**Background**

Laboratories that develop printed electronics, batteries and coatings need even wet films on small sheets and webs. They need a slot die coating head: a syringe pump feeds it with ink, and it lays the ink on a substrate moving past its lips. It is taken apart and cleaned after every ink.

**Goals**

- Lay a film 100 mm wide, the width of the substrates, even across its width within 5 % either way.
- Handle inks from 1 to 100 mPa·s at up to 25 mL/h. The slot height must be changeable in the laboratory to suit the ink.
- Not drip when the pump stops, with the lips down, even with ethanol-based inks.
- Hold less than 3.5 mL of ink, because samples are costly.
- Come apart with hand tools for an ultrasonic bath. After reassembly the lips must be level with each other within 0.03 mm, without adjustment; the coater sets them as little as 0.1 mm from the substrate.

**Constraints**

- The pump stalls at 2 bar. The head must stay tight at that pressure if ink dries in the outlet.
- Inks contain alcohols, ketones, water and mild acids.
- The coater's holder is a flat plate that covers one broad face of the head. Its two M5 screws are 90 mm apart, on a line 27 mm behind the lips, and reach 6 mm into the head. Nothing may stand out of that face.
- The pump's tube is 3 mm in outside diameter. It connects through an M6 x 1 flangeless fitting in a flat-bottomed port; the fitting comes with the head.
- Size with the fitting: at most 135 mm along the lips, 50 mm from lips to rear and 30 mm thick. Mass: under 0.8 kg.
- Volume: 200 heads a year. This is a precision tool in the upper middle of the market: cost matters, but accuracy and long life come first.

The designer's answer:

**What the ink asks for**

The pump gives at most 25 mL/h, or 6.9 × 10⁻⁹ m³/s, so coating pressures are tiny. The heavy load case is a dried outlet at 2 bar. Evenness is the harder problem. Flow through a thin slot goes with the cube of its height, so in a 0.2 mm slot each micron of error along the whole land changes the local flow by 1.5 %. The slot must therefore be set by hard, flat faces.

**Two bars and a spacer**

I clamp two flat halves on a thin C-shaped shim. The shim sets the slot height, and its back and two legs seal the other three sides. Two other layouts lose:

- A slot ground into one half saves a piece, but its height can't be changed in the laboratory.
- A lip flexed by adjusting screws can be changed, but needs setting again after every cleaning.

I also leave out a gasket. Rubber that suits alcohols may swell in ketones, and a soft layer between the faces would let the slot height vary with the squeeze.

**Slot height and the drip**

With the lips down, the manifold's ink stands up to 21 mm above them: 790 × 9.81 × 0.021 = 163 Pa for ethanol. The ink above that, in the feed and tube, must hang on the stopped pump. Capillarity in a 0.2 mm slot holds 2 × 0.022 / 0.0002 = 220 Pa. A 0.3 mm slot holds only 147 Pa and could drain. So 0.2 mm is the fitted shim, and 0.3 and 0.4 mm shims are spares for thicker inks.

The land from manifold to lips is 15 mm. At 100 mPa·s and full flow it takes 12 × 0.1 × 0.015 × 6.9 × 10⁻⁹ / (0.1 × 0.0002³) = 155 Pa.

**Spreading the ink over 100 mm**

The manifold is a straight, round-bottomed groove in the lower half, 6 mm wide, 4 mm deep and 100 mm long, fed at its middle. Its section is close to that of a 5 mm round pipe, which loses about 0.6 Pa from middle to end. That is 0.4 % of the slot's pressure, or 3 to 4 % with the 0.4 mm shim.

- A groove 4 mm wide and 3 mm deep would lose over 10 % with that shim.
- One 8 mm wide and 5 mm deep would take the ink held to about 3.7 mL, over the limit.
- Feeding from one end would lose four times as much.
- A tapered manifold is harder to mill, and this one doesn't need it.

The inlet is in the back, clear of the holder. The M6 port is 12 mm deep with a flat seat. A 2 mm bore and a 3 mm riser lead on to the manifold.

**Lips**

Each half ends in a 0.2 mm land and a 45° bevel. With the slot, the wetted front is only 0.6 mm high, and its sharp edges pin the bead. A feather edge would be narrower still, but it would nick at once and couldn't be ground cleanly.

**Size of the body**

The depth of 36 mm adds up from 15 mm of land, 6 mm of manifold, 3 mm of wall and 12 mm of port. The length of 120 mm leaves 10 mm of body beyond each end of the slot. Each half is 12 mm thick. The mounting threads need holes 10.3 mm deep to the drill's point, which would break through a 10 mm half. Halves filling the permitted 135 mm length and 30 mm thickness would weigh nearly 0.9 kg.

**Holding it shut**

At 2 bar the wetted area pushes with 100 × 21 × 0.2 = 420 N. Six M4 screws at 1.2 N·m give about 1.2 / (0.2 × 0.004) = 1,500 N each. All six must sit behind or beside the ink, so the pressure tries to hinge the joint open about its back edge. That moment is 420 N × 25.4 mm = 10.7 N·m, against about 73 N·m from the screws.

Dead-flat faces would still gape by a micron or more at the tips of the shim's legs, 23 mm ahead of the nearest screw. The upper joint face is therefore lapped 3 µm hollow from lip to back, and the screws spring it down onto the tips and the back edge.

The shim's back must also be gripped along its front edge, next to the manifold. The hollow is 2.9 µm deep there, 15 mm from the back edge, so a half must twist until its lip comes down by 2.9 × 36 / 15 = 7 µm. A half's torsional stiffness is about 10⁹ N·mm², which gives these movements at the middle of the lips:

- Two back screws 60 mm apart bring it down by 1,500 × 4.4 × 20 × 36 / 10⁹ = 5 µm.
- Ink at 2 bar lifts it by 0.2 × 21 × 25.4 × 50² / 2 × 36 / 10⁹ = 5 µm. With those two screws alone, the thinnest inks could weep past the middle of the shim's back.
- Two more screws, 10 mm to either side of the port's axis and halfway across the shim's back, add 1,500 × 7.4 × 40 × 36 / 10⁹ = 16 µm.

Together that is 5 + 16 − 5 = 16 µm against the 7 µm needed, so the front edge stays pressed. The four screws in the back are then 20 mm apart.

The leg screws are 4 mm from the ends of the body. A usual 7 mm head in an 8 mm counterbore would reach the end face. I use small 5.5 mm heads in 6 mm counterbores, which leave 1 mm of wall. Stretching the body to 135 mm would make room too, but adds about 85 g and more lip to grind. The small head presses on its seat with 1,500 N / 9.2 mm² = about 160 MPa. That is close to yield for annealed steel, so I don't raise the torque. The paste may lower the friction and raise both figures, so the screws' force must be measured, and the torque set by it, before release.

The heads lie 0.2 mm under the mounting face. The upper face then has only open thread ends, which rinse through. The price is that the head comes off its holder before it is opened.

**Getting the lips back in line**

Screws in 4.3 mm holes would let the lips shift by 0.3 mm. Two 4 mm dowels do the locating, pressed into the lower half and free in a 4.02 mm hole and slot in the upper. The slot stops the pair from binding.

**Material and making**

Both halves and the shim are 316L stainless steel, which stands up to the inks and the bath. Aluminium is lighter, but acids attack it and it bends three times as far under the same load. Hardening steels resist nicks better and corrosion worse.

At 200 a year no casting or stamping tool pays. The halves are milled from flat bar, drilled, tapped, reamed and stress-relieved. The broad faces are ground, then the back, ends, lips and bevels with the halves pinned together, and the joint faces are lapped. The manifold's radius is that of a stock 6 mm ball mill. The shim is laser-cut and lapped on both sides, which removes the burr and evens the thickness.

Dowels, screws, the ETFE ferrule and the hollow tube screw are bought.

**Assembly**

1. Press the dowels into the lower half, once.
2. Lay on the shim, then the upper half.
3. Insert the screws from below with PTFE paste against galling, and tighten evenly, the two beside the port first, then the other two at the back.
4. Fit the ferrule and tube screw, and bolt the head to its holder.

**Check against the brief**

- Film width: the slot is 100 mm wide; the film is to be tested.
- Evenness within 5 %: to be tested. Clamping closes the slot by up to 7 µm at the middle of the lips, or 3.7 µm on average along the land. At its ends the hollow may leave the slot up to 1.8 µm higher. The flow then differs by (3.7 + 1.8) × 1.5 % = 8 %, or about 4 % either way. Lapping errors, the shim's included, add to that and have only about 1 µm left. Lapping must be shown to keep within that, or the hollow made shallower.
- Inks and slot height: changing the shim changes the height; met. The viscosity range is to be tested.
- No dripping: 220 Pa against 163 Pa with the 0.2 mm shim; to be tested with the pump and its filled tube connected. The thicker shims don't hold ethanol by this sum. Ethanol-based inks must therefore stay on the 0.2 mm shim, which takes only 155 Pa even at 100 mPa·s.
- Ink held: 2.4 mL, or 2.9 mL with the 0.4 mm shim, against 3.5 mL; met.
- Cleaning: the six clamping screws take a 2.5 mm hexagon key and the tube screw an 8 mm spanner; met.
- Lips level within 0.03 mm: dowel play allows 0.018 mm at the ends; met, as long as the reamed hole and slot stay within 4.03 mm.
- Tight at 2 bar: to be tested, with the thinnest ink. By the sum above, the two screws beside the port keep the middle of the shim's back pressed. Whether the screws also close the hollow along the shim's legs is still to be worked out; if they don't, it must be shallower there.
- Resistance to the inks: 316L and ETFE suit them; long exposure is to be tested.
- Holder: two M5 threads 90 mm apart, 27 mm behind the lips, tapped 8 mm deep for the screws' 6 mm, with nothing proud; met.
- Tube: M6 x 1 flat-bottomed port with its fitting; met.
- Size: 120 x 43.3 x 24.2 mm with the fitting, against 135 x 50 x 30 mm; met.
- Mass: 84 cm³ of steel at 7.9 g/cm³ is about 0.66 kg, against 0.8 kg; met.
- Long life: not shown; wear of the M4 threads and dowel fits over repeated cleanings is to be tested.
- Cost: not costed; the grinding and lapping above all must be priced before release.

Two more points stay open. Annealed lips nick easily and must be reground as a pair. Halves ground together stay matched, so one can't be replaced alone. The buyer must be asked whether both suit the long life wanted; if not, the lips need a harder steel that still resists the inks.

design.py (build123d, millimetres) builds the pieces and their assembly, and ends with product, the parts list, where each made piece names the folder of its shop programs. Its other words: joins: how the copies of a body hold; order: each copy with the way it comes from, and how far; stands: false if it is held, hung or bolted down; mounted: what a wall, door or bench holds; part_of: the larger machine; yearly: how many are made in a year; spec: the ratings, loads, sizes and flows of such a product.

FILE: design.py
"""Laboratory slot die coating head: two stainless halves clamped on a C-shaped shim."""
from math import radians, tan

from build123d import *


# Both halves: the lip lies at y = 0 and the joint face at z = 0
LENGTH = 120
DEPTH = 36
THICK = 12
BEVEL_ANGLE = 45
LIP_LAND = 0.2
EDGE_BREAK = 0.2
DRILL_POINT = 140
# The upper joint face is lapped this much hollow from lip to back, so that the screws press it on the tips
# of the shim's legs and on its whole back; it is drawn flat
JOINT_HOLLOW = 0.003

# Slot and shim
SLOT_WIDTH = 100
SLOT_LAND = 15  # from the lips to the manifold
SHIM_THICK = 0.2  # the slot's height
SHIM_HOLE_D = 4.8  # clears the screws
SHIM_PIN_D = 4.1  # locates it on the dowels
SHIM_SETBACK = 0.1  # more than its play, so that no edge stands past the lips or the ends

# Two ISO 2338 dowels, 4 m6 x 10, bring the lips back in line after each cleaning
DOWEL_D, DOWEL_LENGTH, DOWEL_CHAMFER, DOWEL_PROUD = 4, 10, 0.4, 4
DOWEL_X, DOWEL_Y = 54, 30
DOWEL_PLACES = [(-DOWEL_X, DOWEL_Y), (DOWEL_X, DOWEL_Y)]
PRESS_D, SLIP_D, SLIP_DEPTH = 3.98, 4.02, 5  # reamed: tight in the lower half, free in the upper
PILOT_D, PILOT_DEPTH = 3.8, 6  # drilled before reaming
DOWEL_FLOAT = 1  # the second dowel has slots, so that the two can't bind

# Clamping screws: one through each leg of the shim, four through its back, two of them beside the port
LEG_SCREW_X, LEG_SCREW_Y = 56, 23.5
BACK_SCREW_X, BACK_SCREW_Y = 30, 31.5
PORT_SCREW_X, PORT_SCREW_Y = 10, 28.5
SCREW_PLACES = [(-LEG_SCREW_X, LEG_SCREW_Y), (-BACK_SCREW_X, BACK_SCREW_Y),
                (BACK_SCREW_X, BACK_SCREW_Y), (LEG_SCREW_X, LEG_SCREW_Y),
                (-PORT_SCREW_X, PORT_SCREW_Y), (PORT_SCREW_X, PORT_SCREW_Y)]
RELIEF_D, RELIEF_MOUTH = 4.2, 5.2  # plain, chamfered end of each tapped hole
RELIEF_DEPTH = 4
SCREW_D, SCREW_PITCH, SCREW_LENGTH = 4, 0.7, 16  # A4-70, at 1.2 N m with PTFE paste against galling
HEAD_D, HEAD_HEIGHT = 5.5, 4  # a small head, whose counterbore leaves a wall at the ends
KEY_SIZE, KEY_DEPTH = 2.5, 2.2
CLEARANCE_D, COUNTERBORE_D, COUNTERBORE_DEPTH = 4.3, 6, 4.2
HOLE_CHAMFER = 0.3

# Manifold and feed, in the lower half
MANIFOLD_WIDTH, MANIFOLD_DEPTH = 6, 4  # holds 2 mL
MANIFOLD_Y = SLOT_LAND + MANIFOLD_WIDTH / 2
RISER_D, RISER_DEPTH = 3, 6.6  # its point ends with the feed bore and leaves no pocket
FEED_D = 2

# Inlet, in the back of the lower half
PORT_D, PORT_PITCH = 6, 1  # M6 x 1 flat-bottom port for a flangeless tube fitting
PORT_THREAD, PORT_DEPTH = 10.5, 12  # less the tap's lead, 8 of full thread; the tightened tube screw takes 7

# Mounting face: the outer face of the lower half
MOUNT_D, MOUNT_PITCH = 5, 0.8  # two M5 threads for the coater's holder
MOUNT_THREAD, MOUNT_DEPTH = 8, 9.5
MOUNT_X, MOUNT_Y = 45, 27
MOUNT_PLACES = [(-MOUNT_X, MOUNT_Y), (MOUNT_X, MOUNT_Y)]

# Flangeless fitting for the pump's 3 mm tube
TUBE_D = 3
FERRULE_D, FERRULE_NOSE_D, FERRULE_COLLAR, FERRULE_LENGTH = 4.8, 3.4, 2.5, 6
FITTING_BORE, FITTING_SHANK, FITTING_HEAD, FITTING_FLATS = 3.1, 10, 5, 8
FITTING_TIP_D, FITTING_TIP, FITTING_MOUTH = 4.8, 1, 4  # its plain tip, and the mouth of the cone in it
FITTING_SQUEEZE = 0.2  # how far it is screwed onto the ferrule when finger-tight
TAPER = (FERRULE_D - FERRULE_NOSE_D) / (FERRULE_LENGTH - FERRULE_COLLAR)
FITTING_LIFT = FERRULE_COLLAR + (FERRULE_D - FITTING_MOUTH) / TAPER - FITTING_SQUEEZE  # its tip above the port's floor

ON_BASE = (Align.CENTER, Align.CENTER, Align.MIN)
UNDER_TOP = (Align.CENTER, Align.CENTER, Align.MAX)
BACK_FACE = Plane(origin=(0, DEPTH, -THICK / 2), x_dir=(1, 0, 0), z_dir=(0, 1, 0))
FACE_DOWN = Rotation(0, 180, 0)
MOUNT_FACE = Pos(0, 0, -THICK) * FACE_DOWN


def point_length(d):
    """Length of a drill's point."""
    return d / 2 / tan(radians(DRILL_POINT / 2))


def drilled(d, depth):
    """The room that a drill leaves under z = 0, at its full diameter down to depth."""
    with BuildPart() as hole:
        with BuildSketch(Plane.XZ):
            Polygon((0, 0), (0, -depth - point_length(d)), (d / 2, -depth), (d / 2, 0), align=None)
        revolve(axis=Axis.Z)
    return hole.part


def dowel_seats(d):
    """A round hole for the first dowel and a slot for the second."""
    with BuildSketch() as seats:
        with Locations(DOWEL_PLACES[0]):
            Circle(d / 2)
        with Locations(DOWEL_PLACES[1]):
            SlotCenterToCenter(DOWEL_FLOAT, d)
    return seats.sketch


def bevelled_bar():
    """The outside of a half. The edges of the joint face and the lip stay sharp."""
    with BuildPart() as bar:
        Box(LENGTH, DEPTH, THICK, align=(Align.CENTER, Align.MIN, Align.MIN))
        chamfer(bar.edges().group_by(Axis.Z)[-1], EDGE_BREAK)
        split(bisect_by=Plane.XY.offset(LIP_LAND).rotated((BEVEL_ANGLE, 0, 0)), keep=Keep.BOTTOM)
    return bar.part


def make_upper_half():
    with BuildPart() as half:
        add(bevelled_bar())
        # M4 threads, entered from the joint face
        with Locations(FACE_DOWN), Locations(*SCREW_PLACES):
            CounterSinkHole(SCREW_D / 2, SCREW_D / 2 + HOLE_CHAMFER, counter_sink_angle=90)
        # Their relieved, chamfered ends in the outer face
        with Locations(*[(x, y, THICK) for x, y in SCREW_PLACES]):
            add(drilled(RELIEF_D, RELIEF_DEPTH), mode=Mode.SUBTRACT)
            CounterSinkHole(RELIEF_D / 2, RELIEF_MOUTH / 2, RELIEF_DEPTH, counter_sink_angle=90)
        # A blind hole and a blind slot for the dowels
        with Locations(*DOWEL_PLACES), Locations(FACE_DOWN):
            add(drilled(PILOT_D, PILOT_DEPTH), mode=Mode.SUBTRACT)
        with BuildSketch():
            add(dowel_seats(SLIP_D))
        extrude(amount=SLIP_DEPTH, mode=Mode.SUBTRACT)
        chamfer(half.edges(Select.LAST).group_by(Axis.Z)[0], HOLE_CHAMFER)
    return half.part


def make_lower_half():
    radius = MANIFOLD_WIDTH / 2
    with BuildPart() as half:
        add(mirror(bevelled_bar(), about=Plane.XY, mode=Mode.PRIVATE))
        # Clearance holes, and counterbores that sink the heads under the mounting face
        with Locations(*SCREW_PLACES):
            CounterSinkHole(CLEARANCE_D / 2, CLEARANCE_D / 2 + HOLE_CHAMFER, counter_sink_angle=90)
        with Locations(MOUNT_FACE), Locations(*SCREW_PLACES):
            CounterSinkHole(COUNTERBORE_D / 2, COUNTERBORE_D / 2 + EDGE_BREAK, COUNTERBORE_DEPTH, counter_sink_angle=90)
        # Dowel holes, right through so that the dowels can be driven out for lapping
        for face in (Location(), MOUNT_FACE):
            with Locations(face), Locations(*DOWEL_PLACES):
                CounterSinkHole(PRESS_D / 2, PRESS_D / 2 + HOLE_CHAMFER, counter_sink_angle=90)
        # Manifold: a round-bottomed groove as long as the slot is wide
        centre = Plane(origin=(0, MANIFOLD_Y, radius - MANIFOLD_DEPTH))
        with BuildSketch(centre):
            SlotOverall(SLOT_WIDTH, MANIFOLD_WIDTH)
        extrude(amount=MANIFOLD_DEPTH, mode=Mode.SUBTRACT)
        with BuildSketch(centre):
            SlotOverall(SLOT_WIDTH, MANIFOLD_WIDTH)
            split(bisect_by=Plane.XZ)
        revolve(axis=Axis(centre.origin, (1, 0, 0)), mode=Mode.SUBTRACT)
        # Riser from the feed bore into the middle of the manifold
        with Locations((0, MANIFOLD_Y)):
            add(drilled(RISER_D, RISER_DEPTH), mode=Mode.SUBTRACT)
        # Inlet: M6 x 1 thread, flat seat for the ferrule, feed bore
        with Locations(BACK_FACE):
            CounterSinkHole(PORT_D / 2, PORT_D / 2 + HOLE_CHAMFER, PORT_THREAD, counter_sink_angle=90)
            Hole((PORT_D - PORT_PITCH) / 2, PORT_DEPTH)
            Hole(FEED_D / 2, DEPTH - MANIFOLD_Y)
        # M5 mounting threads
        with Locations(MOUNT_FACE), Locations(*MOUNT_PLACES):
            CounterSinkHole(MOUNT_D / 2, MOUNT_D / 2 + HOLE_CHAMFER, MOUNT_THREAD, counter_sink_angle=90)
            add(drilled(MOUNT_D - MOUNT_PITCH, MOUNT_DEPTH), mode=Mode.SUBTRACT)
    return half.part


def make_shim():
    """Seals the back and both ends; its opening follows the manifold's rim and forms the slot."""
    with BuildPart() as shim:
        with BuildSketch() as outline:
            with Locations((0, DEPTH / 2)):
                Rectangle(LENGTH - 2 * SHIM_SETBACK, DEPTH - 2 * SHIM_SETBACK)
            Rectangle(SLOT_WIDTH, SLOT_LAND + MANIFOLD_WIDTH, align=(Align.CENTER, Align.MIN), mode=Mode.SUBTRACT)
            fillet(outline.vertices().group_by(Axis.Y)[1], MANIFOLD_WIDTH / 2)
            with Locations(*SCREW_PLACES):
                Circle(SHIM_HOLE_D / 2, mode=Mode.SUBTRACT)
            add(dowel_seats(SHIM_PIN_D), mode=Mode.SUBTRACT)
        extrude(amount=SHIM_THICK)
    return shim.part


def make_dowel():
    with BuildPart() as dowel:
        Cylinder(DOWEL_D / 2, DOWEL_LENGTH, align=ON_BASE)
        chamfer(dowel.edges().filter_by(GeomType.CIRCLE), DOWEL_CHAMFER)
    return dowel.part


def make_body_screw():
    """Socket cap screw with a small head."""
    with BuildPart() as screw:
        Cylinder(HEAD_D / 2, HEAD_HEIGHT, align=ON_BASE)
        Cylinder(SCREW_D / 2, SCREW_LENGTH, align=UNDER_TOP)
        ends = screw.edges().sort_by(Axis.Z)
        chamfer([ends[0], ends[-1]], SCREW_PITCH / 2)
        with BuildSketch(Plane.XY.offset(HEAD_HEIGHT)):
            RegularPolygon(KEY_SIZE / 2, 6, major_radius=False)
        extrude(amount=-KEY_DEPTH, mode=Mode.SUBTRACT)
    return screw.part


def make_ferrule():
    """Its flat end seals on the port's floor; its cone closes on the tube."""
    with BuildPart() as ferrule:
        with BuildSketch(Plane.XZ):
            Polygon((TUBE_D / 2, 0), (FERRULE_D / 2, 0), (FERRULE_D / 2, FERRULE_COLLAR),
                    (FERRULE_NOSE_D / 2, FERRULE_LENGTH), (TUBE_D / 2, FERRULE_LENGTH), align=None)
        revolve(axis=Axis.Z)
    return ferrule.part


def make_tube_screw():
    """Hollow M6 x 1 screw whose inner cone bears on the ferrule; its tip is at z = 0."""
    with BuildPart() as screw:
        Cylinder(FITTING_TIP_D / 2, FITTING_TIP, align=ON_BASE)
        with Locations((0, 0, FITTING_TIP)):
            Cylinder(PORT_D / 2, FITTING_SHANK - FITTING_TIP, align=ON_BASE)
        with BuildSketch(Plane.XY.offset(FITTING_SHANK)):
            RegularPolygon(FITTING_FLATS / 2, 6, major_radius=False)
        extrude(amount=FITTING_HEAD)
        Hole(FITTING_BORE / 2, FITTING_SHANK + FITTING_HEAD)
        # The cone runs on past the ferrule's nose, so that tightening closes the ferrule
        Cone(FITTING_MOUTH / 2, FITTING_BORE / 2, (FITTING_MOUTH - FITTING_BORE) / TAPER, align=ON_BASE, mode=Mode.SUBTRACT)
    return screw.part


JOINT_Z = THICK  # the head lies on its mounting face
PORT_Z = JOINT_Z - THICK / 2
SEAT_Y = DEPTH - PORT_DEPTH
INLET_Y = SEAT_Y + FITTING_LIFT + FITTING_SHANK + FITTING_HEAD

if __name__ == "__main__":
    dowel, body_screw = make_dowel(), make_body_screw()
    assembly = Compound(children=[
        Location((0, 0, JOINT_Z)) * make_lower_half(),  # Lower half-1
        *[Location((x, y, JOINT_Z + DOWEL_PROUD - DOWEL_LENGTH)) * dowel for x, y in DOWEL_PLACES],  # Dowel
        Location((0, 0, JOINT_Z)) * make_shim(),  # Shim-1
        Location((0, 0, JOINT_Z + SHIM_THICK)) * make_upper_half(),  # Upper half-1
        *[Location((x, y, COUNTERBORE_DEPTH), (180, 0, 0)) * body_screw for x, y in SCREW_PLACES],  # Body screw
        Location((0, SEAT_Y, PORT_Z), (-90, 0, 0)) * make_ferrule(),  # Ferrule-1
        Location((0, SEAT_Y + FITTING_LIFT, PORT_Z), (-90, 0, 0)) * make_tube_screw(),  # Tube screw-1
    ])

STEEL = "stainless steel 316L"
RATED_BAR = 2  # the pump against a blocked slot; coating takes 0.1 bar at most

product = {
    "name": "Laboratory slot die coating head, 100 mm",
    "yearly": 200,
    "part_of": "laboratory slot die coater",
    "pieces": {
        "Lower half": {"folder": "lower_half", "material": STEEL, "finish": "stainless steel"},
        "Upper half": {"folder": "upper_half", "material": STEEL, "finish": "stainless steel"},
        # The spare shims of 0.3 and 0.4 mm take the same program, in thicker sheet; only the fitted one is listed
        "Shim": {"folder": "shim", "material": STEEL, "finish": "stainless steel"},
        "Dowel": {"bought": f"ISO2338 {DOWEL_D}x{DOWEL_LENGTH}", "material": "stainless steel 316", "finish": "stainless steel"},
        "Body screw": {"bought": f"small-head socket cap screw M{SCREW_D} x {SCREW_LENGTH}, A4-70", "material": "stainless steel 316", "finish": "stainless steel",
                       "threads": [{"male": True, "d": SCREW_D, "pitch": SCREW_PITCH, "from": [0, 0, 0], "to": [0, 0, -SCREW_LENGTH]}]},
        # In use the pump's tube lies in the ferrule, and half a turn past touching squeezes both; drawn empty and finger-tight
        "Ferrule": {"bought": "flangeless ferrule for 3 mm tube, ETFE", "material": "ETFE", "finish": "white plastic"},
        "Tube screw": {"bought": "flangeless hollow screw M6 x 1 for 3 mm tube, stainless", "material": "stainless steel 316", "finish": "stainless steel",
                       "threads": [{"male": True, "d": PORT_D, "pitch": PORT_PITCH, "from": [0, 0, FITTING_TIP], "to": [0, 0, FITTING_SHANK]}]},
    },
    "joins": [["Dowel-1", "Lower half-1", "press"], ["Dowel-2", "Lower half-1", "press"]],
    "order": [
        {"put": ["Lower half-1"]},
        {"put": ["Dowel-1", "Dowel-2"], "from": [0, 0, 1], "travel": 15},
        {"put": ["Shim-1"], "from": [0, 0, 1], "travel": 10},
        {"put": ["Upper half-1"], "from": [0, 0, 1], "travel": 20},
        {"put": ["Body screw-5", "Body screw-6"], "from": [0, 0, -1], "travel": 25},
        {"put": ["Body screw-2", "Body screw-3"], "from": [0, 0, -1], "travel": 25},
        {"put": ["Body screw-1", "Body screw-4"], "from": [0, 0, -1], "travel": 25},
        {"put": ["Ferrule-1"], "from": [0, 1, 0], "travel": 15},
        {"put": ["Tube screw-1"], "from": [0, 1, 0], "travel": 15},
    ],
    "stands": False,
    "mounted": ["Lower half-1"],  # on the coater's holder, by its two M5 threads
    "spec": {
        "size": [LENGTH, INLET_Y, JOINT_Z + SHIM_THICK + THICK],
        "grams": 660,
        "mates": [["Lower half-1", f"M{PORT_D}"], ["Lower half-1", f"M{MOUNT_D}"]],
        "loads": [{"in": half, "bar": RATED_BAR} for half in ("Lower half-1", "Upper half-1")],
        "flows": [{"of": "coating ink", "bar": RATED_BAR, "bore": bore, "in": [0, INLET_Y - 1, PORT_Z], "out": out}
                  for bore, out in ((FEED_D, [0, MANIFOLD_Y, JOINT_Z - MANIFOLD_DEPTH / 2]), (SHIM_THICK, [0, 1, JOINT_Z + SHIM_THICK / 2]))],
    },
}
